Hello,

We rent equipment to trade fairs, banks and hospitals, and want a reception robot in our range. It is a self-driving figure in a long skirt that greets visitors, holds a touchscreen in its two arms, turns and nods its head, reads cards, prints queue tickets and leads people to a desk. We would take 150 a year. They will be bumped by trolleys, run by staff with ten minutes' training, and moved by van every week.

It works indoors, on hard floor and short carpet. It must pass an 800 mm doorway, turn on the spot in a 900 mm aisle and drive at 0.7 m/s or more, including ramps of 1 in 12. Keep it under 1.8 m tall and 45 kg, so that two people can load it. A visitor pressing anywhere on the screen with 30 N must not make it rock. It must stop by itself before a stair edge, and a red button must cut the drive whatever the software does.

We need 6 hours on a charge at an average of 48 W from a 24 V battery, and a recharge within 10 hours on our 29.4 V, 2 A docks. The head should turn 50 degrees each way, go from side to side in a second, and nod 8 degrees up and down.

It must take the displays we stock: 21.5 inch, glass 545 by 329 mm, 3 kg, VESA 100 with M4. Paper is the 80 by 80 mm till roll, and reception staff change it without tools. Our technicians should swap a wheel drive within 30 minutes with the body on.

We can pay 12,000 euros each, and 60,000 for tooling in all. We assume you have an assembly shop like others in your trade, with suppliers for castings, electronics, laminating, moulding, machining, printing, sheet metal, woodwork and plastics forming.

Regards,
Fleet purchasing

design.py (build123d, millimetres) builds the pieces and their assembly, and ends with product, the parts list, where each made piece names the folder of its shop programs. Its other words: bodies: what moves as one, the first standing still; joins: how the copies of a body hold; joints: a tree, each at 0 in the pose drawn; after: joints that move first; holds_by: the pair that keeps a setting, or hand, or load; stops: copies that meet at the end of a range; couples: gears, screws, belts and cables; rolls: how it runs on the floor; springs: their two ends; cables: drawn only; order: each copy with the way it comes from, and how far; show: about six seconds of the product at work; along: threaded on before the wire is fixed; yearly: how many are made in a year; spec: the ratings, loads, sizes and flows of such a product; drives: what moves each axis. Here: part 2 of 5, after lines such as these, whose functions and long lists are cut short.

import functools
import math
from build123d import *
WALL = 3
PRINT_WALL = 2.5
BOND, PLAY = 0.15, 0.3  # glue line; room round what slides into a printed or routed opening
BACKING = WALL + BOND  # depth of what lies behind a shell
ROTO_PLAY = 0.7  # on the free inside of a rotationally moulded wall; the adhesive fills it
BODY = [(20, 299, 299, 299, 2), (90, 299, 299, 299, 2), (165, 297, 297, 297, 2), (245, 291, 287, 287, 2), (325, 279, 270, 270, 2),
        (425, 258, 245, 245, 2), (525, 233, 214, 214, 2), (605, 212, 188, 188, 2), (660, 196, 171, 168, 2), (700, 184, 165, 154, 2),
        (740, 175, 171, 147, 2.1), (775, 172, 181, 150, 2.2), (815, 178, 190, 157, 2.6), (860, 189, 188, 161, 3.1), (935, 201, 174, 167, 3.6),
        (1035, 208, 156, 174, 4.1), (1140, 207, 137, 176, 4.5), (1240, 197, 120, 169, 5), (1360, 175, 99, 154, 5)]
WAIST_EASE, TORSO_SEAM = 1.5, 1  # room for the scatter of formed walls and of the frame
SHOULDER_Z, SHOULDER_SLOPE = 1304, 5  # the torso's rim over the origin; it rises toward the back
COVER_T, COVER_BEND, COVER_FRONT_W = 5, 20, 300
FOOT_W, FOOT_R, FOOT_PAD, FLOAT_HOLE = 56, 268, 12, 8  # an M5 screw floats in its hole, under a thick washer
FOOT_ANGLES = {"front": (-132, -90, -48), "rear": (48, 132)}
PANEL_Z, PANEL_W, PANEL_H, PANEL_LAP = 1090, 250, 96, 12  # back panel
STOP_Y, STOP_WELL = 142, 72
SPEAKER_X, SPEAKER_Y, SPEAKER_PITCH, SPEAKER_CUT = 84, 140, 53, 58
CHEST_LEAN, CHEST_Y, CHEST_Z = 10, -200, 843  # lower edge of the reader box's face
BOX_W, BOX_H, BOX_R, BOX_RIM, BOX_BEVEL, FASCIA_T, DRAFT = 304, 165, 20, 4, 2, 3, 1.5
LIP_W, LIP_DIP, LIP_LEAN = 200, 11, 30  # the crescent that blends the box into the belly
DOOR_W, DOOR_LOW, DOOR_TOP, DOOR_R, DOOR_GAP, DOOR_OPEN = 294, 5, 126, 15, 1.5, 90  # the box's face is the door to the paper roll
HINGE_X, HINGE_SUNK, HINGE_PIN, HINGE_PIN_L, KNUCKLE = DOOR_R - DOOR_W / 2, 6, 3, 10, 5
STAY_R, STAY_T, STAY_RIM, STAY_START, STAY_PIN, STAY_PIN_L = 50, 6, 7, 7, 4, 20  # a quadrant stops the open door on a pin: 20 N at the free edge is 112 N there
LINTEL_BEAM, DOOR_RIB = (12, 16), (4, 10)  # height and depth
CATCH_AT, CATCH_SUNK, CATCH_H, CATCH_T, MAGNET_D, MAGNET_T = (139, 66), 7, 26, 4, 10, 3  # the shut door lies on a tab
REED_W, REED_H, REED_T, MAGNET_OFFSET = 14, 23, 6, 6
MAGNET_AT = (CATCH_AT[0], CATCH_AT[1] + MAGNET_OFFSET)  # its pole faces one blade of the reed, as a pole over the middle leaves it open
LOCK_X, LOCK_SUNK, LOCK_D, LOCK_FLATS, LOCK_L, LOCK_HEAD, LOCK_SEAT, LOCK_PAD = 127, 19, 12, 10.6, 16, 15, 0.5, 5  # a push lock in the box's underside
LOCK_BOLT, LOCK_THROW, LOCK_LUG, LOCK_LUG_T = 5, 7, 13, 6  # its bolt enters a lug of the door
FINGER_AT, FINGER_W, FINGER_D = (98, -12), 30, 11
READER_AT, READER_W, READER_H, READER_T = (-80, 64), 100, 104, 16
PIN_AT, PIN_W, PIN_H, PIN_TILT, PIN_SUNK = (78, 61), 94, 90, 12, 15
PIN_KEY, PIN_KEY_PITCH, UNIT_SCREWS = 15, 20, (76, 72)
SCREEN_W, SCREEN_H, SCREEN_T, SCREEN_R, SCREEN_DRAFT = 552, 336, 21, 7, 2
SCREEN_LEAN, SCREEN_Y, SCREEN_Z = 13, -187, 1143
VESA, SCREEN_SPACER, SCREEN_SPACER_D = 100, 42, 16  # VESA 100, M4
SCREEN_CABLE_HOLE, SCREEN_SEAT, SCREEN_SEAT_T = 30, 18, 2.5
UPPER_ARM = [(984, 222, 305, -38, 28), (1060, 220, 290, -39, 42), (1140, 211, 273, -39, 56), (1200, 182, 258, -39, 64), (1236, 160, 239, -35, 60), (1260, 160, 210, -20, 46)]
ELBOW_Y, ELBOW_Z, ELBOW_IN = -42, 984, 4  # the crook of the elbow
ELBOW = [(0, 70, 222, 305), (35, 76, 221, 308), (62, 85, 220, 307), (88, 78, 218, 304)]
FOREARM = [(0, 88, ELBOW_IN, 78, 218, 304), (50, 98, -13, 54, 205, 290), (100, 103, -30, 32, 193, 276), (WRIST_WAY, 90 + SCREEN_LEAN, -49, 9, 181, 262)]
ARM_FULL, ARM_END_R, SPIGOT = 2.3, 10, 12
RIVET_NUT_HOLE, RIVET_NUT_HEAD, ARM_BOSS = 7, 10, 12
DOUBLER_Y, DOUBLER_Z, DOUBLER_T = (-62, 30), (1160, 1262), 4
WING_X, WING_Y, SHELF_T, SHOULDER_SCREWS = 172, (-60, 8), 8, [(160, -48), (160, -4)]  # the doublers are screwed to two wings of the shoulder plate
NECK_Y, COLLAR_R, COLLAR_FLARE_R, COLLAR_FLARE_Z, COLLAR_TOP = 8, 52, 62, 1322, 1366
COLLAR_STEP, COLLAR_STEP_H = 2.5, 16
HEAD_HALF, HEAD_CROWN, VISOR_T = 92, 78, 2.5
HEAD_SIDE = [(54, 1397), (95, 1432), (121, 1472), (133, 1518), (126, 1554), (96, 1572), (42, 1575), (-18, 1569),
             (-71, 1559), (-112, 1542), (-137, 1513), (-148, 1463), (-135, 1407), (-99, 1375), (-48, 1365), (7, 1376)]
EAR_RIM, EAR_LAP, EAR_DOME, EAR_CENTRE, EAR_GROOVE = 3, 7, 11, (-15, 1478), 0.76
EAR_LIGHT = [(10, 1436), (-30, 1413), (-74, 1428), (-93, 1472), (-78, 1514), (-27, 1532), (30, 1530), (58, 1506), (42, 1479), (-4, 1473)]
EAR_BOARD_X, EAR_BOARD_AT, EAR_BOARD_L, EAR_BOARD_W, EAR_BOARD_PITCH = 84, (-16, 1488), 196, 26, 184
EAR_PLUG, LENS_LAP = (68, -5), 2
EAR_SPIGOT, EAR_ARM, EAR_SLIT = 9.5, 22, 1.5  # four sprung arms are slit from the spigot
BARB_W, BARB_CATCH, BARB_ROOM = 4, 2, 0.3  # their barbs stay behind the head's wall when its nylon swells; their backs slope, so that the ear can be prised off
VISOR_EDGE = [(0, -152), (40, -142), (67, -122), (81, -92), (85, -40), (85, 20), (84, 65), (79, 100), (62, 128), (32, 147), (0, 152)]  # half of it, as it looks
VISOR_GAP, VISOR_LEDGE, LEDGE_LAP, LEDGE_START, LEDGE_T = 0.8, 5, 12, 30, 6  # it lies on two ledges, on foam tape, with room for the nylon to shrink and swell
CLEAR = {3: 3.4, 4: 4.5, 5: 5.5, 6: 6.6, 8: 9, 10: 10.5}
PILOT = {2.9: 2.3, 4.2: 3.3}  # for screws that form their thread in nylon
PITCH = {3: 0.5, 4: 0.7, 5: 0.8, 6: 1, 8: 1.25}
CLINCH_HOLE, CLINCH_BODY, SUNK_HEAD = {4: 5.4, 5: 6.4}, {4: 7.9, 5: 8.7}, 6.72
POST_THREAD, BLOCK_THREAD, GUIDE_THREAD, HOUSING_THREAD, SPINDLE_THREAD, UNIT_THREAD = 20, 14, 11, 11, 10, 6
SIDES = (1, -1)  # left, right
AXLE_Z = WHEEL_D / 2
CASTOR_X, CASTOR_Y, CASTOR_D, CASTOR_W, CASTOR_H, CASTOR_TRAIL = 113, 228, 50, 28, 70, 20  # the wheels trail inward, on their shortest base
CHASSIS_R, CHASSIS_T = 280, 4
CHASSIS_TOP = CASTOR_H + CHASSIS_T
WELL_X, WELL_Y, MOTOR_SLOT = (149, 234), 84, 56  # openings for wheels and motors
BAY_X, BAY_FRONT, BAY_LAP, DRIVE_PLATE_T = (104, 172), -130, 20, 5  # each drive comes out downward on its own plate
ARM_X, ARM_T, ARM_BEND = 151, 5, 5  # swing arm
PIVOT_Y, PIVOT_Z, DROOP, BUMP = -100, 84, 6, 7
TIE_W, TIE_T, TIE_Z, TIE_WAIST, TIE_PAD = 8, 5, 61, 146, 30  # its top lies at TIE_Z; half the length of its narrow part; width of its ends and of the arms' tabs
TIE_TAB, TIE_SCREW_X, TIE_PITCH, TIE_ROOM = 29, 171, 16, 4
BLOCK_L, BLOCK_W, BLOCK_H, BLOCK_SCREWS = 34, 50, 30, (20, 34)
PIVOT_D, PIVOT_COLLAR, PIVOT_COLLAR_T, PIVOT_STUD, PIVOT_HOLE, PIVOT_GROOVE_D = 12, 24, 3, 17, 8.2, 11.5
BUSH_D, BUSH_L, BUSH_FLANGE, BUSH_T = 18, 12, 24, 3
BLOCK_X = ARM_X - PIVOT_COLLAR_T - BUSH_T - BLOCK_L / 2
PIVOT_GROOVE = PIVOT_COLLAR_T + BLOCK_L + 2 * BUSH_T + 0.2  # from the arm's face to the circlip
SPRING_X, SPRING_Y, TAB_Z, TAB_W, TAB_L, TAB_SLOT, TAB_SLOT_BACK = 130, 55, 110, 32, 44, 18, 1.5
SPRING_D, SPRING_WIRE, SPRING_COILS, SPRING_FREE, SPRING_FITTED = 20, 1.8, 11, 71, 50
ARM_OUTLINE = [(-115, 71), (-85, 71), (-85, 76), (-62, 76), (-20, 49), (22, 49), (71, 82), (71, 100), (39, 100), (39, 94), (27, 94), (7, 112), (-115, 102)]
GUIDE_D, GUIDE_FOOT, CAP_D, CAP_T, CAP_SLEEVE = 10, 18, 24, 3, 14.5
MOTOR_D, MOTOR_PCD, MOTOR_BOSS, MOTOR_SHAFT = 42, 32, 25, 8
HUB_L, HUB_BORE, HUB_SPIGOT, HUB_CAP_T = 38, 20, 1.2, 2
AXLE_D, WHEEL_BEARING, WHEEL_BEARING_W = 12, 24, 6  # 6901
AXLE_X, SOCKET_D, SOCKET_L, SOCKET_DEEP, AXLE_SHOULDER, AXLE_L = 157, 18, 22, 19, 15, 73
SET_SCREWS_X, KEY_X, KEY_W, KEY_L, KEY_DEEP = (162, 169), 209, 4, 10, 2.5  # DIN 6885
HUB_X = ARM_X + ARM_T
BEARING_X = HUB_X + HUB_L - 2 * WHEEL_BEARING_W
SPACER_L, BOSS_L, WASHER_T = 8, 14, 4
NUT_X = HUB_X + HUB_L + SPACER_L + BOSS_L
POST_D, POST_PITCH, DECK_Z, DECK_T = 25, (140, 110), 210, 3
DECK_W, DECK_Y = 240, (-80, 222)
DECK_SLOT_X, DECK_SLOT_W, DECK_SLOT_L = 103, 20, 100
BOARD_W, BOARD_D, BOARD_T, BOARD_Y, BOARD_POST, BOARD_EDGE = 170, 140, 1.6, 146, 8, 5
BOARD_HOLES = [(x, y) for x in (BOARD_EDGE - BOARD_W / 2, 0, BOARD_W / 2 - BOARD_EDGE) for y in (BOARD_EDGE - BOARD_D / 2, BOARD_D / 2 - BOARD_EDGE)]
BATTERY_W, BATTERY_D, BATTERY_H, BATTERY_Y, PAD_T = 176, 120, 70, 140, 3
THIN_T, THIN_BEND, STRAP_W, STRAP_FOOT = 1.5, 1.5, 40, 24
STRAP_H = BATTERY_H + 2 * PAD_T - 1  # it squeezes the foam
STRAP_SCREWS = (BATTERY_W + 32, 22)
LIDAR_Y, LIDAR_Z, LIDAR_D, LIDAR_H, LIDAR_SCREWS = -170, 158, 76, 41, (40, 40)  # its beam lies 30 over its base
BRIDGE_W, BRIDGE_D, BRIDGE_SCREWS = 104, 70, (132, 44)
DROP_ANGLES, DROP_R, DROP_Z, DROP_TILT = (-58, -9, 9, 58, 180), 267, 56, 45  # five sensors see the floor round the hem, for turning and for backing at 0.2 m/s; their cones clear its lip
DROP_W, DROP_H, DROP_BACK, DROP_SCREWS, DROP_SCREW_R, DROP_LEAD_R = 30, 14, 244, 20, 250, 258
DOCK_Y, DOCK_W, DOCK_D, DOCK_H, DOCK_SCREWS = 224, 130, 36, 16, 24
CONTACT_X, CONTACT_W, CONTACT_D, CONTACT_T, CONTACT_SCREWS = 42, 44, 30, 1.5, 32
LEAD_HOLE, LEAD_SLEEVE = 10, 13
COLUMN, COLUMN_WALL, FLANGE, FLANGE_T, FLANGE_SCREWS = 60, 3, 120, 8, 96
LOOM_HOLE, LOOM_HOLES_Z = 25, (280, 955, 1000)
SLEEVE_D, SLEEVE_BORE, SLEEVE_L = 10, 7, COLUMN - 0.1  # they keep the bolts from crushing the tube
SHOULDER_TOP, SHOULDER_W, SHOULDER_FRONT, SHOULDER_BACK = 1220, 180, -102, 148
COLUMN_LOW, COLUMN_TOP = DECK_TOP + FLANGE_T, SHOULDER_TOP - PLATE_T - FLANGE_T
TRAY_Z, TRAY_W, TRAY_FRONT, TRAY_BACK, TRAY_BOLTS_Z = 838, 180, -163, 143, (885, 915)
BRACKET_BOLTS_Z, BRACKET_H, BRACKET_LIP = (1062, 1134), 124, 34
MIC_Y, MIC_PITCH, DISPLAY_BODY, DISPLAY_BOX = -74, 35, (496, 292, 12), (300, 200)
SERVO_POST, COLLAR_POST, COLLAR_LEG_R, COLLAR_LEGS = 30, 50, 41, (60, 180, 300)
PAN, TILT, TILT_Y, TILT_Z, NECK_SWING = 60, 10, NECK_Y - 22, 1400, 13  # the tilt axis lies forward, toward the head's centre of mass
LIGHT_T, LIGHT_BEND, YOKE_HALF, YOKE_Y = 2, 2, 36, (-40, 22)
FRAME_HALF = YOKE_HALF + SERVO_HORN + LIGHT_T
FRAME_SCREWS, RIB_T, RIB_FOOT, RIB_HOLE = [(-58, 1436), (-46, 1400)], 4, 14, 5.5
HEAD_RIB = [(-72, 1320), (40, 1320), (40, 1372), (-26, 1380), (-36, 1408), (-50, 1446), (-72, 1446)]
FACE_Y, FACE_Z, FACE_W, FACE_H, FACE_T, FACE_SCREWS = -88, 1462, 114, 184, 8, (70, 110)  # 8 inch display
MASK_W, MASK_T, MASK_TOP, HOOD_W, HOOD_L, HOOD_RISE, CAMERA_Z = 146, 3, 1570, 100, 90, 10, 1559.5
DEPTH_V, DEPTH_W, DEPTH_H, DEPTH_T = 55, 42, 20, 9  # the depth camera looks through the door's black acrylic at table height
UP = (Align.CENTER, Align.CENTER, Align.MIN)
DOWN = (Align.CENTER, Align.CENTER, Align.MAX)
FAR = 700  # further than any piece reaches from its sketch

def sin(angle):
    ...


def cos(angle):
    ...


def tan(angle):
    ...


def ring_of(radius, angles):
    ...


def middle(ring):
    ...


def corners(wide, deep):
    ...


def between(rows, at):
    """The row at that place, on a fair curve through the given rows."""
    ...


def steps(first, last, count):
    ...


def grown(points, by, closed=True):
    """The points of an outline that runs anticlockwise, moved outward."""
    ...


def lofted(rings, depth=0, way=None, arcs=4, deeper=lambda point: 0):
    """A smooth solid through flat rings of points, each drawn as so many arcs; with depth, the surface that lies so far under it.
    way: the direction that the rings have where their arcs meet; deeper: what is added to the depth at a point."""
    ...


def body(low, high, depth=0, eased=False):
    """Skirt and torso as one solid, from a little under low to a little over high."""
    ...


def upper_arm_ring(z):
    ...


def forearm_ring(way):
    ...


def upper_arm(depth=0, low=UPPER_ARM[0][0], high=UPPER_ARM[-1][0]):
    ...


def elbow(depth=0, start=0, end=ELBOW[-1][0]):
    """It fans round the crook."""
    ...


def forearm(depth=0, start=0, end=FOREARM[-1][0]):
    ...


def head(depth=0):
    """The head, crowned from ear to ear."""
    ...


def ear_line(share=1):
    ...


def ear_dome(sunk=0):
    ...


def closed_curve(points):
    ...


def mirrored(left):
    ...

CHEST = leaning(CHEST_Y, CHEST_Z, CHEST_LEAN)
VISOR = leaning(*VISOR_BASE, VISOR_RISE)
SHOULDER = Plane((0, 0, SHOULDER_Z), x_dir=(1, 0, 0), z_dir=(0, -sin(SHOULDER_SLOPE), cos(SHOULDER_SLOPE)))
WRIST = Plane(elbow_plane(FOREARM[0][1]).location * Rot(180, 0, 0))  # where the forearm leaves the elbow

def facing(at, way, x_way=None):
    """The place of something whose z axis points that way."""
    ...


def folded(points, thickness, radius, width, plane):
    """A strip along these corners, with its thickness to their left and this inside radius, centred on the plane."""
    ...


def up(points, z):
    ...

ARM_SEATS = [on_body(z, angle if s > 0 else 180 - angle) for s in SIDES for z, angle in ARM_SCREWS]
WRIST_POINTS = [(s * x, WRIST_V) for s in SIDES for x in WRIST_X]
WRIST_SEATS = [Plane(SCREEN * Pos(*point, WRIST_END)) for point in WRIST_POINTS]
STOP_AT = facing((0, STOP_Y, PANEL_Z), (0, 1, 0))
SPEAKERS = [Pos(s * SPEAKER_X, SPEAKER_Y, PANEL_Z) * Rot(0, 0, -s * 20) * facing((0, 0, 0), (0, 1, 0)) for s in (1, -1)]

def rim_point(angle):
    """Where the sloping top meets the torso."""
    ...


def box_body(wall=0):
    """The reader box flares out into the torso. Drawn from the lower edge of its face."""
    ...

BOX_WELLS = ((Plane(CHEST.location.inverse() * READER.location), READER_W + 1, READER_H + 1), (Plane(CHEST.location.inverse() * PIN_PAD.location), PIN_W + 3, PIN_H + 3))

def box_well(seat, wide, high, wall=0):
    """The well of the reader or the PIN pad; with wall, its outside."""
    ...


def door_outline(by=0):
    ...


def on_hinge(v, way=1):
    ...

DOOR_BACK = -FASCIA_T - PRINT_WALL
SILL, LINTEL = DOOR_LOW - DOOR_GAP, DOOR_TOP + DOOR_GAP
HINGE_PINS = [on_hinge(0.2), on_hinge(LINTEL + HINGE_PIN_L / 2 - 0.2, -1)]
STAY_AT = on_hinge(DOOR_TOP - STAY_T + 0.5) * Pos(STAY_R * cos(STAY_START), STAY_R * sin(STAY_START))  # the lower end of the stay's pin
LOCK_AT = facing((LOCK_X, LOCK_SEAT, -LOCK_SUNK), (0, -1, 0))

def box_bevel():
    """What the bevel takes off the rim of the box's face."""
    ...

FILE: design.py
def make_reader_box():
    """Bonded onto the torso. The door turns on two pins in its sill and its lintel; a beam behind the lintel holds the pin of its stay."""
    with BuildPart() as box:
        with BuildSketch():
            with BuildLine():
                ThreePointArc((-LIP_W / 2, 0), (0, -LIP_DIP), (LIP_W / 2, 0))
                Polyline((LIP_W / 2, 0), (LIP_W / 2, 1), (-LIP_W / 2, 1), (-LIP_W / 2, 0))
            make_face()
        extrude(amount=40, dir=(0, 0, -1))
        split(bisect_by=Plane(Pos(0, 0, -1) * Rot(LIP_LEAN, 0, 0)), keep=Keep.BOTTOM)
        add(box_body().cut(box_bevel()))
        with BuildSketch():
            with Locations((0, BOX_H / 2)):
                RectangleRounded(DOOR_W + 2 * DOOR_GAP, BOX_H - 2 * SILL, DOOR_R + DOOR_GAP)
        extrude(amount=-FASCIA_T, mode=Mode.SUBTRACT)
        with BuildPart(mode=Mode.SUBTRACT):
            add(box_body(PRINT_WALL))
            split(bisect_by=Plane.XY.offset(DOOR_BACK), keep=Keep.BOTTOM)
        extrude(door_outline(DOOR_GAP), amount=DOOR_BACK, mode=Mode.SUBTRACT)
        with Locations(on_hinge(1)):
            Cylinder(KNUCKLE - 1, SILL - 1, align=UP)
        with Locations((*CATCH_AT, -CATCH_SUNK)), Locations((-REED_W / 2, 0)):
            Box(BOX_W / 2 - CATCH_AT[0] + REED_W / 2 - 1, CATCH_H, CATCH_T, align=(Align.MIN, Align.CENTER, Align.MAX))
        with Locations(LOCK_AT):
            Cylinder(LOCK_HEAD / 2 + 2, LOCK_PAD, align=DOWN)
            Cylinder(LOCK_HEAD / 2 + PLAY, LOCK_PAD, align=UP, mode=Mode.SUBTRACT)
        with BuildSketch(Plane(LOCK_AT)):
            add(lock_section(PLAY / 2))
        extrude(amount=-LOCK_PAD, mode=Mode.SUBTRACT)
        with BuildSketch(Plane.XZ.offset(-DOOR_LOW)):  # a finger reaches behind the door from below
            with Locations(FINGER_AT):
                SlotOverall(FINGER_W, FINGER_D)
        extrude(amount=LIP_DIP, mode=Mode.SUBTRACT)
        add(CHEST.to_local_coords(body(800, 1020, -BOND)), mode=Mode.SUBTRACT)
        with Locations((0, LINTEL, -FASCIA_T)):  # the beam reaches into the torso's window
            Box(BOX_W - 2, *LINTEL_BEAM, align=(Align.CENTER, Align.MIN, Align.MAX))
        with Locations(on_hinge(-1), on_hinge(LINTEL)):
            Cylinder((HINGE_PIN + PLAY) / 2, LINTEL_BEAM[0] + HINGE_PIN_L + 2, align=UP, mode=Mode.SUBTRACT)
        with Locations(STAY_AT):
            Cylinder(STAY_PIN / 2 + 0.05, STAY_PIN_L, align=UP, mode=Mode.SUBTRACT)
    return box.part


def lock_section(by=0):
    """Two flats keep the lock from turning."""
    with BuildSketch() as section:
        Circle(LOCK_D / 2 + by)
        Rectangle(LOCK_FLATS + 2 * by, 2 * LOCK_D, mode=Mode.INTERSECT)
    return section.sketch


def sector(radius, start, end):
    with BuildSketch() as wedge:
        with BuildLine():
            rim = CenterArc((0, 0), radius, start, end - start)
            Polyline(rim @ 1, (0, 0), rim @ 0)
        make_face()
    return wedge.sketch


def door_stay():
    """A quadrant about the hinge. The end of its slot meets the pin when the door is open."""
    slot, last = STAY_PIN + 2 * PLAY, STAY_START + DOOR_OPEN - math.degrees(PLAY / STAY_R)
    ends = ring_of(STAY_R, (STAY_START, last))
    with BuildPart() as stay:
        with BuildSketch(Plane(on_hinge(DOOR_TOP - STAY_T))):
            add(sector(STAY_R + STAY_RIM, -1, last))
            add(sector(STAY_R, last, last + math.degrees(STAY_RIM / STAY_R) - 1))
            with Locations(ends[1]):
                Circle(STAY_RIM)
            with BuildSketch(mode=Mode.SUBTRACT):
                add(sector(STAY_R + slot / 2, STAY_START, last))
                Circle(STAY_R - slot / 2, mode=Mode.SUBTRACT)
            holes(ends, slot)
        extrude(amount=STAY_T)
    return stay.part


def make_reader_door():
    """Carries reader, PIN pad and two sensors."""
    with BuildPart() as door:
        add([box_well(*well, PRINT_WALL) for well in BOX_WELLS])
        split(bisect_by=Plane.XY.offset(-FASCIA_T), keep=Keep.BOTTOM)
        with BuildSketch(Plane.XY.offset(-FASCIA_T)):
            add(door_outline())
            with Locations((0, DEPTH_V)):
                RectangleRounded(DEPTH_W - 8, DEPTH_H - 8, 3, mode=Mode.SUBTRACT)
        extrude(amount=-PRINT_WALL)
        with Locations(on_hinge(SILL + 0.2)):
            Cylinder(HINGE_SUNK - FASCIA_T, HINGE_PIN_L, align=UP)
        with Locations(on_hinge(LINTEL - 0.2, -1)):
            Cylinder(KNUCKLE, HINGE_PIN_L, align=UP)
        add(door_stay())
        with BuildSketch(Plane.XY.offset(DOOR_BACK)):  # ribs from well to well
            with Locations((0, READER_AT[1])), GridLocations(0, READER_H, 1, 2):
                Rectangle(2 * PIN_AT[0], DOOR_RIB[0])
        extrude(amount=-DOOR_RIB[1])
        with BuildSketch(Plane(LOCK_AT).offset(-LOCK_L - 1)):
            Circle(LOCK_LUG / 2)
            Rectangle(LOCK_LUG, LOCK_SUNK + DOOR_BACK, align=(Align.CENTER, Align.MIN))
            holes([(0, 0)], LOCK_BOLT + 2 * PLAY)
        extrude(amount=-LOCK_LUG_T)
        split(bisect_by=Plane.XY.offset(-FASCIA_T), keep=Keep.BOTTOM)
        with Locations(*HINGE_PINS):
            Cylinder(HINGE_PIN / 2 + 0.05, HINGE_PIN_L, align=UP, mode=Mode.SUBTRACT)
        with Locations((*MAGNET_AT, -CATCH_SUNK)):
            Cylinder(7, CATCH_SUNK - FASCIA_T, align=UP)
            Cylinder(MAGNET_D / 2 + BOND, MAGNET_T, align=UP, mode=Mode.SUBTRACT)
        add([box_well(*well) for well in BOX_WELLS], mode=Mode.SUBTRACT)
        for seat, _, _ in BOX_WELLS:  # the unit's body and its screws
            with BuildSketch(seat):
                RectangleRounded(66, 62, 3)
                with GridLocations(*UNIT_SCREWS, 2, 2):
                    Circle(CLEAR[3] / 2)
            extrude(amount=-2 * PRINT_WALL, mode=Mode.SUBTRACT)
    return door.part


def make_door_fascia():
    with BuildPart() as fascia:
        with BuildSketch():
            add(door_outline())
            with Locations(READER_AT):
                RectangleRounded(READER_W + 0.6, READER_H + 0.6, 3, mode=Mode.SUBTRACT)
            with Locations((PIN_AT[0], PIN_AT[1] + 2)):
                RectangleRounded(PIN_W + 8, PIN_H + 10, 8, mode=Mode.SUBTRACT)
        extrude(amount=-FASCIA_T)
    return fascia.part


def make_fascia():
    """The fixed part of the box's face, over the door."""
    with BuildPart() as fascia:
        with BuildSketch():
            with Locations((0, BOX_H / 2)):
                RectangleRounded(BOX_W - 2 * BOX_RIM, BOX_H - 2 * BOX_RIM, BOX_R - BOX_RIM)
            split(bisect_by=Plane.XZ.offset(-LINTEL), keep=Keep.BOTTOM)
        extrude(amount=-FASCIA_T)
    return fascia.part


def make_back_panel():
    """Grilles for the two speakers and a well for the stop button."""
    low, high = PANEL_Z - PANEL_H, PANEL_Z + PANEL_H
    stop = Plane.XZ.offset(-STOP_Y).shift_origin((0, STOP_Y, PANEL_Z))
    with BuildPart() as panel:
        with BuildSketch(stop):
            RectangleRounded(PANEL_W + 2 * PANEL_LAP, PANEL_H + 2 * PANEL_LAP, 30)
        extrude(amount=-60)
        with BuildSketch(stop.offset(30)):
            RectangleRounded(PANEL_W + 2 * PANEL_LAP, PANEL_H + 2 * PANEL_LAP, 30)
        extrude(amount=-30)
        add(body(low, high, BACKING + PRINT_WALL), mode=Mode.SUBTRACT)
        with BuildSketch(stop.offset(3)):
            Circle(STOP_WELL / 2 + PRINT_WALL)
        extrude(amount=-60)
        for place in SPEAKERS:
            with Locations(place):
                Cylinder(SPEAKER_CUT / 2 + 4, 40, align=UP)
                with GridLocations(SPEAKER_PITCH, SPEAKER_PITCH, 2, 2):
                    Cylinder(5, 40, align=UP)
        add(body(low, high, BACKING), mode=Mode.INTERSECT)
        with BuildPart(mode=Mode.SUBTRACT):
            with Locations(*SPEAKERS):
                Cylinder(SPEAKER_CUT / 2, 40, align=UP)
            add(body(low, high, BACKING + 2), mode=Mode.INTERSECT)
        with Locations(*SPEAKERS):
            for k in range(-3, 4):
                with Locations((0, 7 * k)):
                    Box(2 * math.sqrt((SPEAKER_CUT / 2 - 3) ** 2 - (7 * k) ** 2), 3, 40, align=UP, mode=Mode.SUBTRACT)
            with GridLocations(SPEAKER_PITCH, SPEAKER_PITCH, 2, 2):
                Cylinder(PILOT[2.9] / 2, 9, align=UP, mode=Mode.SUBTRACT)
        with Locations(STOP_AT):
            Cylinder(STOP_WELL / 2, 60, align=UP, mode=Mode.SUBTRACT)
            Hole(22.3 / 2, 5)  # IEC 60947-5-1, 22 mm
    return panel.part


def make_shoulder_cover():
    """One sheet, bent hot: it lies on the torso's rim and runs down behind the screen to the reader box."""
    chest = CHEST.offset(-FASCIA_T - COVER_T)
    low = chest.from_local_coords((0, BOX_H + 1))
    knee = low + chest.y_dir * ((SHOULDER.origin - low).dot(SHOULDER.z_dir) / chest.y_dir.dot(SHOULDER.z_dir))
    lead = COVER_BEND * tan((90 - CHEST_LEAN - SHOULDER_SLOPE) / 2)
    start = SHOULDER.to_local_coords(knee).Y + lead
    with BuildPart() as cover:
        add(folded([(p.Y, p.Z) for p in (low, knee, SHOULDER.from_local_coords((0, start + 10)))], COVER_T, COVER_BEND, COVER_FRONT_W, Plane.YZ))
        with BuildSketch(SHOULDER):
            with BuildLine():
                rim = [SHOULDER.to_local_coords(rim_point(a)) for a in (-20, 0, 30, 60, 90)]
                half = [(COVER_FRONT_W / 2, start + 10)] + [(p.X, p.Y) for p in rim]
                Spline(half + [(-x, y) for x, y in half[-2::-1]])
                Line(half[0], (-COVER_FRONT_W / 2, start + 10))
            make_face()
            with Locations((0, NECK_Y)):
                Circle(COLLAR_R - 3, mode=Mode.SUBTRACT)
            with Locations((0, MIC_Y)), GridLocations(MIC_PITCH, 0, 4, 1):
                Circle(2.5, mode=Mode.SUBTRACT)  # microphones
        extrude(amount=COVER_T)
        with BuildSketch(chest):
            with Locations((0, (SCREEN_Z - 10 - CHEST_Z) / cos(CHEST_LEAN))):
                RectangleRounded(VESA + 30, VESA + 30, 12)
        extrude(amount=COVER_T, mode=Mode.SUBTRACT)
    return cover.part


def case_body(depth=0, past=0):
    with BuildPart() as tray:
        for z in (depth - SCREEN_T, past):
            inset = depth - z * tan(SCREEN_DRAFT)
            with BuildSketch(Plane.XY.offset(z)):
                RectangleRounded(SCREEN_W - 2 * inset, SCREEN_H - 2 * inset, SCREEN_R - inset)
        loft(ruled=True)
        fillet(tray.edges().group_by(Axis.Z)[0], 5 - depth)
    return tray.part


def make_screen_case():
    with BuildPart() as case:
        add(case_body())
        add(case_body(WALL, 1), mode=Mode.SUBTRACT)
        Hole(SCREEN_CABLE_HOLE / 2, SCREEN_T)
        with GridLocations(VESA, VESA, 2, 2):
            Hole(2.5, SCREEN_T)
        with Locations(*WRIST_POINTS):
            Hole(FLOAT_HOLE / 2, SCREEN_T)
        with Locations(*up(corners(VESA, VESA) + WRIST_POINTS, SCREEN_SEAT_T - SCREEN_T)):
            Cylinder(SCREEN_SEAT / 2, WALL, align=UP, mode=Mode.SUBTRACT)  # spot faces for the display's bosses and the wrists' washers
    return case.part


# ---------------------------------------------------------------- arms
def armpit(by):
    """The room through which the torso's back slides off."""
    with BuildPart() as room:
        with BuildSketch(Plane.XZ.offset(by)):
            with BuildLine():
                side = Spline([(between(BODY, z)[0] + by, z) for z in steps(1100, 1280, 6)])
                Polyline(side @ 1, (0, 1280), (0, 1100), side @ 0)
            make_face()
        extrude(amount=100, dir=(0, 1, 0))
    return room.part


def upper_arm_body(depth=0, past=0):
    with BuildPart() as arm:
        add(upper_arm(depth, UPPER_ARM[0][0] - past, UPPER_ARM[-1][0] - depth))
        add(armpit(PLAY + depth), mode=Mode.SUBTRACT)
        add(body(1100, 1280, -BOND - depth), mode=Mode.SUBTRACT)
    return arm.part


@functools.cache
def make_left_upper_arm():
    with BuildPart() as arm:
        add(upper_arm_body())
        add(upper_arm_body(WALL, 1), mode=Mode.SUBTRACT)
        with Locations(*ARM_SEATS[:2]):
            Hole(RIVET_NUT_HOLE / 2, 2 * WALL)
    return arm.part


SPIGOTS = [(upper_arm_ring(ELBOW_Z), upper_arm_ring(ELBOW_Z + SPIGOT)), (forearm_ring(0), forearm_ring(SPIGOT))]


@functools.cache
def make_left_elbow():
    """Its two tapered spigots are bonded into upper arm and forearm."""
    seat = WALL + ROTO_PLAY
    with BuildPart() as joint:
        add(elbow())
        add(elbow(seat + 3.5), mode=Mode.SUBTRACT)
        add(elbow(PRINT_WALL, 10, ELBOW[-1][0] - 10), mode=Mode.SUBTRACT)
        for root, tip in SPIGOTS:
            rings = [root, [middle(tip) + (point - middle(tip)) * 0.95 for point in tip]]
            add(lofted(rings, seat).cut(lofted(rings, seat + 1.8)))
    return joint.part


def forearm_body(depth=0, past=0):
    """Drawn from its open end."""
    with BuildPart() as arm:
        add(WRIST.to_local_coords(forearm(depth, -past, FOREARM[-1][0] - depth)))
        fillet(arm.faces().sort_by(Axis.Z)[-1].edges(), ARM_END_R - depth)
    return arm.part


@functools.cache
def make_left_forearm():
    with BuildPart() as arm:
        add(forearm_body())
        add(forearm_body(WALL, 1), mode=Mode.SUBTRACT)
        with Locations(*[WRIST.location.inverse() * seat.location for seat in WRIST_SEATS[:2]]):
            Hole(RIVET_NUT_HOLE / 2, 2 * WALL)
    return arm.part


@functools.cache
def make_left_doubler():
    """Bonded into the torso's front. Its bosses reach through to the arm's nuts, its shelf is screwed to the frame, and its tail backs the side seam."""
    (front, back), (low, top) = DOUBLER_Y, DOUBLER_Z
    seats = [seat.offset(-ARM_BOSS) for seat in ARM_SEATS[:2]]
    with BuildPart() as doubler:
        with BuildSketch(Plane.YZ):
            with Locations(((front + back) / 2, (low + top) / 2)):
                RectangleRounded(back - front, top - low, 15)
        extrude(amount=FAR)
        add(body(1100, 1280, BACKING + DOUBLER_T), mode=Mode.SUBTRACT)
        with Locations(*seats):
            Cylinder(8, ARM_BOSS, align=UP)
        with BuildSketch(Plane.XY.offset(SHOULDER_TOP)):
            with Locations((WING_X + 18, sum(WING_Y) / 2)):
                RectangleRounded(80, WING_Y[1] - WING_Y[0], 8)
            holes(SHOULDER_SCREWS, FLOAT_HOLE)
        extrude(amount=SHELF_T)
        add(body(1100, 1280, BACKING), mode=Mode.INTERSECT)
        with BuildPart(mode=Mode.SUBTRACT):  # room for the torso's back
            with Locations((0, 0, low - 1)):
                Box(FAR, 2 * back, FAR, align=(Align.CENTER, Align.MIN, Align.MIN))
            add(body(1100, 1280, BACKING + WAIST_EASE), mode=Mode.SUBTRACT)
        with Locations(*seats):
            Cylinder(RIVET_NUT_HEAD / 2, ARM_BOSS - 1, align=UP)
            Hole(CLEAR[5] / 2, ARM_BOSS)
    return doubler.part


def make_right_upper_arm():
    return mirrored(make_left_upper_arm())


def make_right_elbow():
    return mirrored(make_left_elbow())


def make_right_forearm():
    return mirrored(make_left_forearm())


def make_right_doubler():
    return mirrored(make_left_doubler())

# ---------------------------------------------------------------- neck collar and head
def make_collar():
    cover = Plane(Pos(0, -NECK_Y) * SHOULDER.offset(COVER_T).location)
    with BuildPart() as collar:
        with BuildSketch(Plane.XZ):
            with BuildLine():
                flare = COLLAR_FLARE_R - COLLAR_R
                Polyline((COLLAR_FLARE_R, COLLAR_FLARE_Z - flare), (COLLAR_FLARE_R, SHOULDER_Z - 10), (COLLAR_R - PRINT_WALL, SHOULDER_Z - 10),
                         (COLLAR_R - PRINT_WALL, COLLAR_TOP), (COLLAR_R, COLLAR_TOP), (COLLAR_R, COLLAR_FLARE_Z))
                RadiusArc((COLLAR_R, COLLAR_FLARE_Z), (COLLAR_FLARE_R, COLLAR_FLARE_Z - flare), -flare * 1.3)
            make_face()
        revolve(axis=Axis.Z)
        with BuildPart():
            with Locations((0, 0, SHOULDER_Z - 10)):
                add(make_ring(2 * COLLAR_R - PRINT_WALL, 2 * (COLLAR_R + COLLAR_STEP), 50))
            split(bisect_by=cover.offset(COLLAR_STEP_H), keep=Keep.BOTTOM)
        split(bisect_by=cover)
        with BuildSketch(Plane.XY.offset(COLLAR_FLARE_Z - 4)):  # three legs reach down to the frame
            for angle in COLLAR_LEGS:
                with Locations(Rot(0, 0, angle) * Pos(COLLAR_LEG_R + 5, 0)):
                    Rectangle(9, 13)
        extrude(amount=12)
        with Locations(*[(x, y, SHOULDER_TOP + COLLAR_POST) for x, y in ring_of(COLLAR_LEG_R, COLLAR_LEGS)]):
            Cylinder(6, COLLAR_FLARE_Z + 8 - SHOULDER_TOP - COLLAR_POST, align=UP)
            Cylinder(CLEAR[3] / 2, 4, align=UP, mode=Mode.SUBTRACT)
            with Locations((0, 0, 4)):
                Cylinder(4, 70, align=UP, mode=Mode.SUBTRACT)
    return collar.part


def visor_outline(by=0):
    with BuildSketch() as outline:
        with BuildLine():
            Spline(grown(VISOR_EDGE + [(-u, v) for u, v in VISOR_EDGE[-2:0:-1]], by), periodic=True)
        make_face()
    return outline.sketch


def make_visor():
    """Drawn on the plane on which it ends, and looking along z."""
    with BuildPart() as visor:
        extrude(visor_outline(), amount=200)
        add(VISOR.to_local_coords(head()), mode=Mode.INTERSECT)
        add(VISOR.to_local_coords(head(VISOR_T)), mode=Mode.SUBTRACT)
    return visor.part


def behind_visor(reach, depth, thickness):
    """A band along the visor's left edge that reaches so far past it, and lies so deep under the head's skin. Drawn as the visor is."""
    with BuildPart() as band:
        with BuildSketch(Plane.XY.offset(LEDGE_START)):
            add(visor_outline(reach))
            add(visor_outline(-VISOR_LEDGE), mode=Mode.SUBTRACT)
            Rectangle(HEAD_HALF - WALL - ROTO_PLAY, FAR, align=(Align.MIN, Align.CENTER), mode=Mode.INTERSECT)
        extrude(amount=200)
        add(VISOR.to_local_coords(head(depth)), mode=Mode.INTERSECT)
        add(VISOR.to_local_coords(head(depth + thickness)), mode=Mode.SUBTRACT)
    return band.part


@functools.cache
def make_left_visor_ledge():
    """Bonded behind the edge of the head's opening; the visor lies on it."""
    return behind_visor(LEDGE_LAP, BACKING, LEDGE_T)


def make_right_visor_ledge():
    return mirrored(make_left_visor_ledge())


@functools.cache
def make_left_visor_tape():
    return behind_visor(0, VISOR_T, BACKING - VISOR_T)


def make_right_visor_tape():
    return mirrored(make_left_visor_tape())


def head_inside(depth):
    with BuildPart() as room:
        add(head(depth))
        Box(2 * (HEAD_HALF - depth), FAR, 6 * FAR, mode=Mode.INTERSECT)
    return room.part


def ear_opening():
    return closed_curve(grown(HEAD_SIDE, -EAR_RIM - EAR_LAP))


def neck_opening():
    with BuildSketch() as opening:
        with Locations((0, NECK_Y)):
            SlotCenterToCenter(2 * NECK_SWING, 2 * COLLAR_R + 4, rotation=90)
    return opening.sketch


def make_head_shell():
    with BuildPart() as shell:
        add(head())
        add(head_inside(WALL), mode=Mode.SUBTRACT)
        with BuildSketch(VISOR.offset(-VISOR_GAP)):
            add(visor_outline(VISOR_GAP))
        extrude(amount=200, mode=Mode.SUBTRACT)
        with BuildSketch(Plane.YZ):
            add(ear_opening())
        extrude(amount=FAR, both=True, mode=Mode.SUBTRACT)
        with BuildSketch(Plane.XY.offset(TILT_Z - 10)):
            add(neck_opening())
        extrude(amount=-100, mode=Mode.SUBTRACT)
    return shell.part


@functools.cache
def make_left_head_rib():
    """Bonded into the head by its foot; the head frame's screws float in its holes, which takes up the scatter of the wall."""
    with BuildPart() as rib:
        with BuildSketch(Plane.YZ.offset(FRAME_HALF)) as web:
            Polygon(*HEAD_RIB, align=None)
            with Locations(*FRAME_SCREWS):
                Circle(RIB_HOLE / 2, mode=Mode.SUBTRACT)
        extrude(amount=RIB_FOOT)
        add(head(BACKING + PRINT_WALL), mode=Mode.SUBTRACT)
        extrude(web.sketch, amount=RIB_T)
        add(head(BACKING), mode=Mode.INTERSECT)
    return rib.part


def make_right_head_rib():
    return mirrored(make_left_head_rib())


def ear_light(by=0):
    with BuildSketch() as light:
        with BuildLine():
            curve = Spline(grown(EAR_LIGHT[::-1], by))
            Line(curve @ 1, curve @ 0)
        make_face()
    return light.sketch


def ear_barb_seats():
    """Four places on the spigot's root, each with its x axis outward."""
    roots = grown(HEAD_SIDE, -EAR_RIM - EAR_LAP - PLAY)
    ways = [closed_curve(roots).edge().tangent_at(Vector(root)) for root in roots[1::4]]
    return [facing((HEAD_HALF, *root), (1, 0, 0), (0, way.Y, -way.X)) for root, way in zip(roots[1::4], ways)]


def ear_barb():
    """A lead-in of about 30 degrees, and a back of 45."""
    back, tip = PLAY - WALL - BARB_ROOM, PLAY + BARB_CATCH
    with BuildPart() as barb:
        with BuildSketch(Plane.XZ):
            Polygon((-PLAY, back + PLAY), (-PLAY, -EAR_SPIGOT), (tip, back - tip), align=None)
        extrude(amount=BARB_W / 2, both=True)
    return barb.part


@functools.cache
def make_left_ear():
    side = Plane.YZ.offset(HEAD_HALF)
    with BuildPart() as ear:
        with BuildSketch(side):
            add(closed_curve(ear_line()))
        extrude(amount=20)
        with BuildSketch(side):  # spigot
            add(closed_curve(grown(HEAD_SIDE, -EAR_RIM - EAR_LAP - PLAY)))
        extrude(amount=-EAR_SPIGOT)
        with BuildPart(mode=Mode.SUBTRACT):
            with BuildSketch(side.offset(-EAR_SPIGOT)):
                add(closed_curve(grown(HEAD_SIDE, -EAR_RIM - EAR_LAP - PRINT_WALL)))
            extrude(amount=20 + EAR_SPIGOT)
            with Locations(side.offset(-1.5)):
                outside = Box(FAR, 6 * FAR, 30, align=UP, mode=Mode.PRIVATE)
            add(outside.cut(ear_dome(PRINT_WALL)), mode=Mode.SUBTRACT)
        barbs, free_end = ear_barb_seats(), BARB_W / 2 + EAR_SLIT
        with Locations(*barbs), Locations((0, free_end, -0.5)):
            Box(EAR_ARM, EAR_ARM + free_end, EAR_SLIT, align=(Align.CENTER, Align.MAX, Align.MAX), mode=Mode.SUBTRACT)
            Box(EAR_ARM, EAR_SLIT, EAR_SPIGOT, align=(Align.CENTER, Align.MAX, Align.MAX), mode=Mode.SUBTRACT)
        with Locations(*barbs):
            add(ear_barb())
        with BuildSketch(Plane.YZ.offset(EAR_BOARD_X)):  # bosses of the lamp board
            with Locations(EAR_BOARD_AT), GridLocations(EAR_BOARD_PITCH, 0, 2, 1):
                Circle(3.5)
        extrude(amount=24)
        with BuildPart(mode=Mode.SUBTRACT):
            with Locations(side.offset(0.5)):
                Box(FAR, 6 * FAR, 30, align=UP)
            add(ear_dome(), mode=Mode.SUBTRACT)
        with BuildPart(mode=Mode.SUBTRACT):  # the groove round the light
            with BuildSketch(side.offset(1)):
                add(closed_curve(ear_line(EAR_GROOVE + 0.03)))
                add(closed_curve(ear_line(EAR_GROOVE)), mode=Mode.SUBTRACT)
            extrude(amount=20)
            add(ear_dome(1), mode=Mode.SUBTRACT)
        with BuildPart():  # a shoulder for the lens
            with BuildSketch(side):
                add(ear_light(LENS_LAP))
            extrude(amount=20)
            add(ear_dome(PRINT_WALL - 1), mode=Mode.INTERSECT)
            add(ear_dome(PRINT_WALL + 1.5), mode=Mode.SUBTRACT)
        with BuildPart(mode=Mode.SUBTRACT):
            with BuildSketch(side):
                add(ear_light(0.2))
            extrude(amount=20)
            add(ear_dome(PRINT_WALL + BOND), mode=Mode.SUBTRACT)
        with BuildSketch(side):
            add(ear_light(-LENS_LAP))
        extrude(amount=20, mode=Mode.SUBTRACT)
        with Locations(Plane.YZ.offset(EAR_BOARD_X)), Locations(EAR_BOARD_AT), GridLocations(EAR_BOARD_PITCH, 0, 2, 1):
            Cylinder(PILOT[2.9] / 2, 9, align=UP, mode=Mode.SUBTRACT)
    return ear.part


@functools.cache
def make_left_ear_lens():
    with BuildPart() as lens:
        with BuildSketch(Plane.YZ.offset(HEAD_HALF)):
            add(ear_light())
        extrude(amount=20)
        add(ear_dome(), mode=Mode.INTERSECT)
        add(ear_dome(PRINT_WALL), mode=Mode.SUBTRACT)
    return lens.part


def make_right_ear():
    return mirrored(make_left_ear())


def make_right_ear_lens():
    return mirrored(make_left_ear_lens())


def make_face_mask():
    """A dark frame round the face display, bent back into a hood that hides the works."""
    front, low, top = FACE_Y - MASK_T, FACE_Z - FACE_H / 2 - 2, FACE_Z + FACE_H / 2 + 2
    hood = (front + HOOD_L * cos(HOOD_RISE), MASK_TOP + HOOD_L * sin(HOOD_RISE))
    with BuildPart() as mask:
        add(folded([hood, (front, MASK_TOP), (front, FACE_Z)], MASK_T, MASK_T, HOOD_W, Plane.YZ))
        with BuildSketch(Plane.XZ.offset(-front)):
            with Locations((0, (low + top) / 2)):
                RectangleRounded(MASK_W, top - low, 25)
        extrude(amount=-MASK_T)
        with BuildSketch(Plane.XZ.offset(-front)):
            with Locations((0, FACE_Z)):
                RectangleRounded(FACE_W - 8, FACE_H - 14, 10)
            with Locations((0, CAMERA_Z - 1.5)):
                Circle(3.2)
        extrude(amount=-MASK_T, mode=Mode.SUBTRACT)
    return mask.part


# ---------------------------------------------------------------- chassis
CASTORS = [(i * CASTOR_X, j * CASTOR_Y) for j in (-1, 1) for i in (1, -1)]
POSTS = corners(*POST_PITCH)
MOTOR_HOLES = ring_of(MOTOR_PCD / 2, (45, 135, 225, 315))
BLOCK_HOLES = [(s * BLOCK_X + x, PIVOT_Y + y) for s in SIDES for x, y in corners(*BLOCK_SCREWS)]
GUIDES = [(s * SPRING_X, SPRING_Y) for s in SIDES]
TIE_HOLES = [(s * TIE_SCREW_X, PIVOT_Y + k * TIE_PITCH / 2) for s in SIDES for k in SIDES]
DRIVE_HOLES = [(BAY_X[0] - BAY_LAP / 2, PIVOT_Y), (BAY_X[0] - BAY_LAP / 2, SPRING_Y), (sum(BAY_X) / 2, BAY_FRONT - BAY_LAP / 2), (sum(BAY_X) / 2, WELL_Y + BAY_LAP / 2),
               *[(WELL_X[1] + BAY_LAP / 2, s * SPRING_Y) for s in SIDES]]  # of the left plate
DRIVE_SCREWS = [(s * x, y) for s in SIDES for x, y in DRIVE_HOLES]
FOOT_HOLES = ring_of(FOOT_R, FOOT_ANGLES["front"] + FOOT_ANGLES["rear"])
STRAP_HOLES = [(x, BATTERY_Y + y) for x, y in corners(*STRAP_SCREWS)]
BRIDGE_HOLES = [(x, LIDAR_Y + y) for x, y in corners(*BRIDGE_SCREWS)]
DOCK_HOLES = [(s * DOCK_SCREWS / 2, DOCK_Y) for s in SIDES]
CONTACTS = [(s * CONTACT_X, DOCK_Y) for s in SIDES]
FLANGE_HOLES = [(x, NECK_Y + y) for x, y in corners(FLANGE_SCREWS, FLANGE_SCREWS)]
DROPS = [Rot(0, 0, angle) for angle in DROP_ANGLES]
DROP_SEAT = Plane((0, -DROP_R, DROP_Z), x_dir=(1, 0, 0), z_dir=(0, -sin(DROP_TILT), -cos(DROP_TILT)))
DROP_HOLES = [tuple((place * Pos(s * DROP_SCREWS / 2, -DROP_SCREW_R)).position)[:2] for place in DROPS for s in SIDES]


def holes(points, diameter):
    """Takes round holes out of the sketch that is being built."""
    with Locations(*points):
        return Circle(diameter / 2, mode=Mode.SUBTRACT)


def turned(profile):
    """A round piece from its half section, given as (diameter, z)."""
    with BuildPart() as piece:
        with BuildSketch(Plane.XZ):
            Polygon(*[(d / 2, z) for d, z in profile], align=None)
        revolve(axis=Axis.Z)
    return piece.part


def tapped(size, deep):
    """A blind tapped hole under z = 0: the thread, and the tap drill three pitches deeper."""
    core, bottom = size - PITCH[size], deep + 3 * PITCH[size]
    return turned([(0, 0), (size, 0), (size, -deep), (core, -deep), (core, -bottom), (0, -bottom - 0.3 * core)])


def drive_bay(by=0):
    """The opening through which the left drive passes; with by, the outline of its plate."""
    with BuildSketch() as bay:
        x0, x1, x2, back, front = BAY_X[0] - by, BAY_X[1] + by, WELL_X[1] + by, WELL_Y + by, BAY_FRONT - by
        Polygon((x0, back), (x0, front), (x1, front), (x1, -back), (x2, -back), (x2, back), align=None)
        fillet(bay.vertices(), 6 + by / 2)
    return bay.sketch


def make_chassis_plate():
    with BuildPart() as plate:
        with BuildSketch():
            Circle(CHASSIS_R)
            with BuildSketch(mode=Mode.SUBTRACT):
                add(drive_bay())
                mirror(about=Plane.YZ)
                Rectangle(sum(WELL_X), MOTOR_SLOT)
            holes(CASTORS, CLEAR[10])
            holes(POSTS, CLEAR[8])
            holes(FOOT_HOLES, FLOAT_HOLE)
            holes(DROP_HOLES, CLEAR[3])
            holes(BRIDGE_HOLES, CLEAR[4])
            holes(STRAP_HOLES + DRIVE_SCREWS + DOCK_HOLES, 4)  # M4
            holes(CONTACTS + ring_of(DROP_LEAD_R, [angle - 90 for angle in DROP_ANGLES]), LEAD_SLEEVE + 2 * PLAY)
        extrude(amount=CHASSIS_T)
    return plate.part


def make_drive_plate():
    """Carries the left drive, and turned over the right one."""
    with BuildPart() as plate:
        with BuildSketch():
            add(drive_bay(BAY_LAP))
            with Locations((sum(WELL_X) / 2, 0)):
                RectangleRounded(WELL_X[1] - WELL_X[0], 2 * WELL_Y, 6, mode=Mode.SUBTRACT)
            Rectangle(sum(WELL_X), MOTOR_SLOT, mode=Mode.SUBTRACT)
            with Locations((WELL_X[0], PIVOT_Y - TIE_PAD / 2 - TIE_ROOM)):  # the arm's lower tab
                RectangleRounded(TIE_TAB + TIE_ROOM, 2 * TIE_PAD, 3, align=Align.MIN, mode=Mode.SUBTRACT)
            holes(BLOCK_HOLES[:4] + GUIDES[:1], CLEAR[6])
            holes(DRIVE_HOLES, CLEAR[4])
        extrude(amount=DRIVE_PLATE_T)
    return plate.part


def make_deck():
    with BuildPart() as deck:
        with BuildSketch():
            with Locations((0, sum(DECK_Y) / 2)):
                RectangleRounded(DECK_W, DECK_Y[1] - DECK_Y[0], 20)
            with Locations((0, BOARD_Y)), GridLocations(2 * DECK_SLOT_X, 0, 2, 1):
                SlotOverall(DECK_SLOT_L, DECK_SLOT_W, rotation=90, mode=Mode.SUBTRACT)  # cables from below
            holes(POSTS, CLEAR[8])
            holes(FLANGE_HOLES, CLEAR[5])
            holes([(x, BOARD_Y + y) for x, y in BOARD_HOLES], 3)  # M3
        extrude(amount=DECK_T)
    return deck.part


def make_post():
    with BuildPart() as post:
        Cylinder(POST_D / 2, DECK_Z - CHASSIS_TOP, align=UP)
        chamfer(post.edges().filter_by(GeomType.CIRCLE), 0.5)
        with Locations(Pos(0, 0, DECK_Z - CHASSIS_TOP), Rot(180, 0, 0)):
            add(tapped(8, POST_THREAD), mode=Mode.SUBTRACT)
    return post.part


def make_pivot_block():
    with BuildPart() as block:
        Box(BLOCK_L, BLOCK_W, BLOCK_H, align=UP)
        with Locations(facing((0, 0, PIVOT_Z - CASTOR_H), (1, 0, 0))):
            Cylinder(BUSH_D / 2, BLOCK_L, mode=Mode.SUBTRACT)  # H7 for the bushes
        chamfer(block.edges().filter_by(GeomType.CIRCLE), 0.5)
        with Locations(Rot(180, 0, 0)), GridLocations(*BLOCK_SCREWS, 2, 2):
            add(tapped(6, BLOCK_THREAD), mode=Mode.SUBTRACT)
    return block.part


def make_pivot_pin():
    d, end = PIVOT_D - 0.04, -PIVOT_GROOVE - 3.5
    with BuildPart() as pin:
        add(turned([(0, end), (d - 1, end), (d, end + 0.5), (d, -PIVOT_COLLAR_T), (PIVOT_COLLAR, -PIVOT_COLLAR_T), (PIVOT_COLLAR, 0),
                    (8, 0), (8, PIVOT_STUD - 0.8), (6.4, PIVOT_STUD), (0, PIVOT_STUD)]))
        with BuildSketch(Plane.XY.offset(-PIVOT_GROOVE)):  # DIN 471, 12 x 1
            Circle(PIVOT_D)
            Circle(PIVOT_GROOVE_D / 2, mode=Mode.SUBTRACT)
        extrude(amount=-1.1, mode=Mode.SUBTRACT)
    return pin.part


@functools.cache
def make_left_swing_arm():
    """Its upper tab seats the spring; the lower one reaches through the drive plate to the cross tie."""
    bend_z, tie_z = TAB_Z - ARM_BEND - ARM_T, TIE_Z + ARM_BEND + ARM_T
    with BuildPart() as arm:
        with BuildSketch(Plane.YZ.offset(ARM_X)) as side:
            Polygon(*ARM_OUTLINE, align=None)
            fillet([v for v in side.vertices() if min(abs(v.Y - bend_z), abs(v.Y - tie_z), abs(v.X - SPRING_Y + TAB_W / 2), abs(v.X - PIVOT_Y - TIE_PAD / 2)) > 1], 10)
            holes([(0, AXLE_Z)], MOTOR_BOSS)  # H7: centres motor and hub
            holes([(y, AXLE_Z + z) for y, z in MOTOR_HOLES], CLEAR[4])
            holes([(PIVOT_Y, PIVOT_Z)], PIVOT_HOLE)
        extrude(amount=ARM_T)
        add(folded([(HUB_X, bend_z - 1), (HUB_X, TAB_Z), (HUB_X - TAB_L, TAB_Z)], ARM_T, ARM_BEND, TAB_W, Plane.XZ.offset(-SPRING_Y)))
        add(folded([(ARM_X, tie_z + 1), (ARM_X, TIE_Z), (ARM_X + TIE_TAB, TIE_Z)], ARM_T, ARM_BEND, TIE_PAD, Plane.XZ.offset(-PIVOT_Y)))
        with BuildSketch(Plane.XY.offset(TAB_Z)):
            with Locations((SPRING_X, SPRING_Y + TAB_SLOT_BACK)):
                SlotOverall(TAB_SLOT, GUIDE_D + 1, rotation=90)
        extrude(amount=-ARM_T, mode=Mode.SUBTRACT)
        with Locations(*up(TIE_HOLES[:2], TIE_Z)):
            Hole(5 / 2, ARM_T)  # M5
    return arm.part


def make_right_swing_arm():
    return mirrored(make_left_swing_arm())


def make_cross_tie():
    """Its bolts float in their holes, so that it takes the arms as their pins set them."""
    end, pad = ARM_X + TIE_TAB, HUB_X + ARM_BEND
    quarter = [(TIE_WAIST, TIE_W / 2), (pad, TIE_PAD / 2), (end, TIE_PAD / 2)]
    half = quarter + [(x, -y) for x, y in quarter[::-1]]
    with BuildPart() as tie:
        with BuildSketch() as outline:
            Polygon(*(half + [(-x, -y) for x, y in half])[::-1], align=None)
            fillet([v for v in outline.vertices() if abs(v.X) > TIE_WAIST + 1], 4)
            fillet([v for v in outline.vertices() if abs(v.X) < TIE_WAIST + 1], 20)
            holes([(x, y - PIVOT_Y) for x, y in TIE_HOLES], CLEAR[6])
        extrude(amount=TIE_T)
    return tie.part


# the arm's tab lands on the guide's foot when the wheel drops, and on the cap's sleeve when it rises
GUIDE_FOOT_H = round(PIVOT_Z - CASTOR_H + (TAB_Z - ARM_T - PIVOT_Z) / cos(DROOP) - (SPRING_Y - PIVOT_Y + GUIDE_FOOT / 2 - 1) * tan(DROOP), 1)
GUIDE_H = TAB_Z + SPRING_FITTED - CASTOR_H
CAP_L = round(TAB_Z + SPRING_FITTED - PIVOT_Z - (TAB_Z - PIVOT_Z) / cos(BUMP) - (SPRING_Y - PIVOT_Y + CAP_SLEEVE / 2) * tan(BUMP), 1)


def make_spring_guide():
    d = GUIDE_D - 0.1
    with BuildPart() as guide:
        add(turned([(0, 0), (GUIDE_FOOT - 1, 0), (GUIDE_FOOT, 0.5), (GUIDE_FOOT, GUIDE_FOOT_H), (d, GUIDE_FOOT_H), (d, GUIDE_H - 0.5), (d - 1, GUIDE_H), (0, GUIDE_H)]))
        with Locations((0, 0, GUIDE_H)):
            add(tapped(5, GUIDE_THREAD), mode=Mode.SUBTRACT)
        with Locations(Rot(180, 0, 0)):
            add(tapped(6, BLOCK_THREAD), mode=Mode.SUBTRACT)
    return guide.part


def make_spring_cap():
    with BuildPart() as cap:
        add(turned([(CLEAR[5], CAP_T), (CLEAR[5], 0), (GUIDE_D, 0), (GUIDE_D, -CAP_L), (CAP_SLEEVE, -CAP_L), (CAP_SLEEVE, 0), (CAP_D, 0), (CAP_D, CAP_T - 0.5), (CAP_D - 1, CAP_T)]))
    return cap.part


def make_spring():
    with BuildPart() as spring:
        Cylinder(SPRING_D / 2, SPRING_FITTED, align=UP)
        Cylinder(SPRING_D / 2 - SPRING_WIRE, SPRING_FITTED, align=UP, mode=Mode.SUBTRACT)
    return spring.part


def make_hub():
    seat, spigot = HUB_L - 2 * WHEEL_BEARING_W, MOTOR_BOSS - 0.04
    with BuildPart() as hub:
        add(turned([(HUB_BORE, -HUB_SPIGOT), (spigot - 0.6, -HUB_SPIGOT), (spigot, 0.3 - HUB_SPIGOT), (spigot, 0), (MOTOR_D, 0), (MOTOR_D, HUB_L - 0.5), (MOTOR_D - 1, HUB_L),
                    (WHEEL_BEARING + 0.8, HUB_L), (WHEEL_BEARING, HUB_L - 0.4), (WHEEL_BEARING, seat), (HUB_BORE, seat)]))
        with Locations(*MOTOR_HOLES):
            Cylinder(CLEAR[4] / 2, HUB_L, align=UP, mode=Mode.SUBTRACT)
        with Locations(*[facing((0, 0, x - HUB_X), (1, 0, 0)) for x in SET_SCREWS_X]):
            Cylinder(CLEAR[5] / 2, MOTOR_D, align=UP, mode=Mode.SUBTRACT)  # the set screws go in here
    return hub.part


def make_bearing_cap():
    with BuildPart() as cap:
        with BuildSketch():
            Circle(MOTOR_D / 2 + 1)
            holes([(0, 0)], HUB_BORE)
            holes(MOTOR_HOLES, CLEAR[4])
        extrude(amount=HUB_CAP_T)
    return cap.part


def make_axle():
    shoulder, thread = BEARING_X - AXLE_X, NUT_X - 1 - AXLE_X
    with BuildPart() as axle:
        add(turned([(MOTOR_SHAFT + 0.85, 0), (SOCKET_D - 1, 0), (SOCKET_D, 0.5), (SOCKET_D, SOCKET_L), (AXLE_SHOULDER, SOCKET_L), (AXLE_SHOULDER, shoulder), (AXLE_D, shoulder),
                    (AXLE_D, thread - 0.5), (AXLE_D - 1, thread), (8, thread), (8, AXLE_L - 0.8), (6.4, AXLE_L), (0, AXLE_L),
                    (0, SOCKET_DEEP + 2.3), (MOTOR_SHAFT + 0.05, SOCKET_DEEP), (MOTOR_SHAFT + 0.05, 0.4)]))
        with Locations(*[facing((0, 0, x - AXLE_X), (1, 0, 0)) for x in SET_SCREWS_X]):
            Cylinder(5 / 2, SOCKET_D, align=UP, mode=Mode.SUBTRACT)  # M5
        with BuildSketch(Plane(facing((AXLE_D / 2 - KEY_DEEP, 0, KEY_X - AXLE_X), (1, 0, 0)))):
            SlotOverall(KEY_L, KEY_W)  # DIN 6885 A 4 x 4
        extrude(amount=KEY_W, mode=Mode.SUBTRACT)
    return axle.part


def make_wheel_spacer():
    with BuildPart() as spacer:
        Cylinder(AXLE_SHOULDER / 2, SPACER_L, align=UP)
        Hole((AXLE_D + 0.1) / 2)
    return spacer.part


def make_battery_tray():
    half = BATTERY_D / 2 + PLAY + THIN_T
    with BuildPart() as tray:
        add(folded([(-half, 22), (-half, 0), (half, 0), (half, 22)], THIN_T, THIN_BEND, BATTERY_W, Plane.YZ))
        with BuildSketch():
            RectangleRounded(BATTERY_W + 2 * STRAP_FOOT + 4, STRAP_W, 4)
            holes(corners(*STRAP_SCREWS), CLEAR[4])
        extrude(amount=THIN_T)
    return tray.part


def make_battery_pad():
    with BuildPart() as pad:
        with BuildSketch():
            RectangleRounded(BATTERY_W - 10, BATTERY_D - 10, 8)
        extrude(amount=PAD_T)
    return pad.part


def hat(inside, high, foot, deep, thickness, radius):
    half = inside / 2
    return folded([(-half - foot, 0), (-half, 0), (-half, high), (half, high), (half, 0), (half + foot, 0)], thickness, radius, deep, Plane.XZ)


def make_battery_strap():
    with BuildPart() as strap:
        add(hat(BATTERY_W + 2 * PLAY, STRAP_H, STRAP_FOOT, STRAP_W, THIN_T, THIN_BEND))
        with GridLocations(*STRAP_SCREWS, 2, 2):
            Hole(CLEAR[4] / 2, 5)
    return strap.part


def make_lidar_bridge():
    high = LIDAR_Z - CHASSIS_TOP - LIGHT_T
    with BuildPart() as bridge:
        add(hat(BRIDGE_W - 2 * LIGHT_T, high, STRAP_FOOT, BRIDGE_D, LIGHT_T, LIGHT_BEND))
        with GridLocations(*BRIDGE_SCREWS, 2, 2):
            Hole(CLINCH_HOLE[4] / 2, 5)
        with Locations((0, 0, high)), GridLocations(*LIDAR_SCREWS, 2, 2):
            Hole(CLEAR[3] / 2, 5)
    return bridge.part


def make_dock_block():
    """Carries the two charging contacts, which the dock's tongue meets from below."""
    with BuildPart() as block:
        with BuildSketch():
            RectangleRounded(DOCK_W, DOCK_D, 5)
            holes([(x, 0) for x, _ in DOCK_HOLES], CLEAR[4])
            holes([(x + s * CONTACT_SCREWS / 2, 0) for x, _ in CONTACTS for s in SIDES], PILOT[2.9])
        extrude(amount=DOCK_H)
        with Locations(*[(x, 0) for x, _ in DOCK_HOLES]):
            Cylinder(4.5, DOCK_H / 2, align=UP, mode=Mode.SUBTRACT)
        with Locations(*[(x, 0) for x, _ in CONTACTS]):  # sleeves that lead the wires through the chassis
            Cylinder(LEAD_SLEEVE / 2, DOCK_H + CHASSIS_T + 2, align=UP)
            Hole(LEAD_HOLE / 2)
    return block.part


def make_dock_contact():
    with BuildPart() as contact:
        with BuildSketch():
            RectangleRounded(CONTACT_W, CONTACT_D, 3)
            holes([(s * CONTACT_SCREWS / 2, 0) for s in SIDES], 3.2)
        extrude(amount=CONTACT_T)
    return contact.part


def make_drop_holder():
    """Hangs under the chassis, and aims a sensor at the floor under the hem's edge."""
    low = DROP_SEAT.from_local_coords((0, -DROP_H / 2)).Z
    with BuildPart() as holder:
        with Locations((0, -DROP_BACK, low)):
            Box(DROP_W, CHASSIS_R - DROP_BACK, CASTOR_H - low, align=(Align.CENTER, Align.MAX, Align.MIN))
        split(bisect_by=DROP_SEAT, keep=Keep.BOTTOM)
        with Locations((0, -DROP_LEAD_R, CASTOR_H)):  # a sleeve leads the wires through the chassis
            Cylinder(LEAD_SLEEVE / 2, CHASSIS_T + 2, align=UP)
            Cylinder(LEAD_HOLE / 2, 2 * (CASTOR_H - DROP_Z), mode=Mode.SUBTRACT)
        with Locations(DROP_SEAT):
            Hole(LEAD_HOLE / 2 - 1, 10)
            with GridLocations(DROP_SCREWS, 0, 2, 1):
                Hole(PILOT[2.9] / 2, 9)
        with Locations((0, -DROP_SCREW_R, CASTOR_H)), GridLocations(DROP_SCREWS, 0, 2, 1):
            Hole(PILOT[2.9] / 2, 10)
    return holder.part


def circuit_board(wide, deep, points):
    with BuildPart() as board:
        with BuildSketch():
            Rectangle(wide, deep)
            holes(points, 3.2)
        extrude(amount=BOARD_T)
    return board.part


def make_chassis_board():
    return circuit_board(BOARD_W, BOARD_D, BOARD_HOLES)


def make_ear_board():
    return circuit_board(EAR_BOARD_L, EAR_BOARD_W, [(s * EAR_BOARD_PITCH / 2, 0) for s in SIDES])


# ---------------------------------------------------------------- column and what it carries
def make_column():
    with BuildPart() as column:
        with BuildSketch():
            Rectangle(COLUMN, COLUMN)
            Rectangle(COLUMN - 2 * COLUMN_WALL, COLUMN - 2 * COLUMN_WALL, mode=Mode.SUBTRACT)
        extrude(amount=COLUMN_TOP - COLUMN_LOW)
        with Locations(*[facing((0, 0, z - COLUMN_LOW), (0, 1, 0)) for z in TRAY_BOLTS_Z], *[facing((0, 0, z - COLUMN_LOW), (1, 0, 0)) for z in BRACKET_BOLTS_Z]):
            Hole((SLEEVE_D + 0.2) / 2, COLUMN)
        with Locations(*[facing((0, COLUMN / 2, z - COLUMN_LOW), (0, 1, 0)) for z in LOOM_HOLES_Z]):
            Hole(LOOM_HOLE / 2, 2 * COLUMN_WALL)
    return column.part
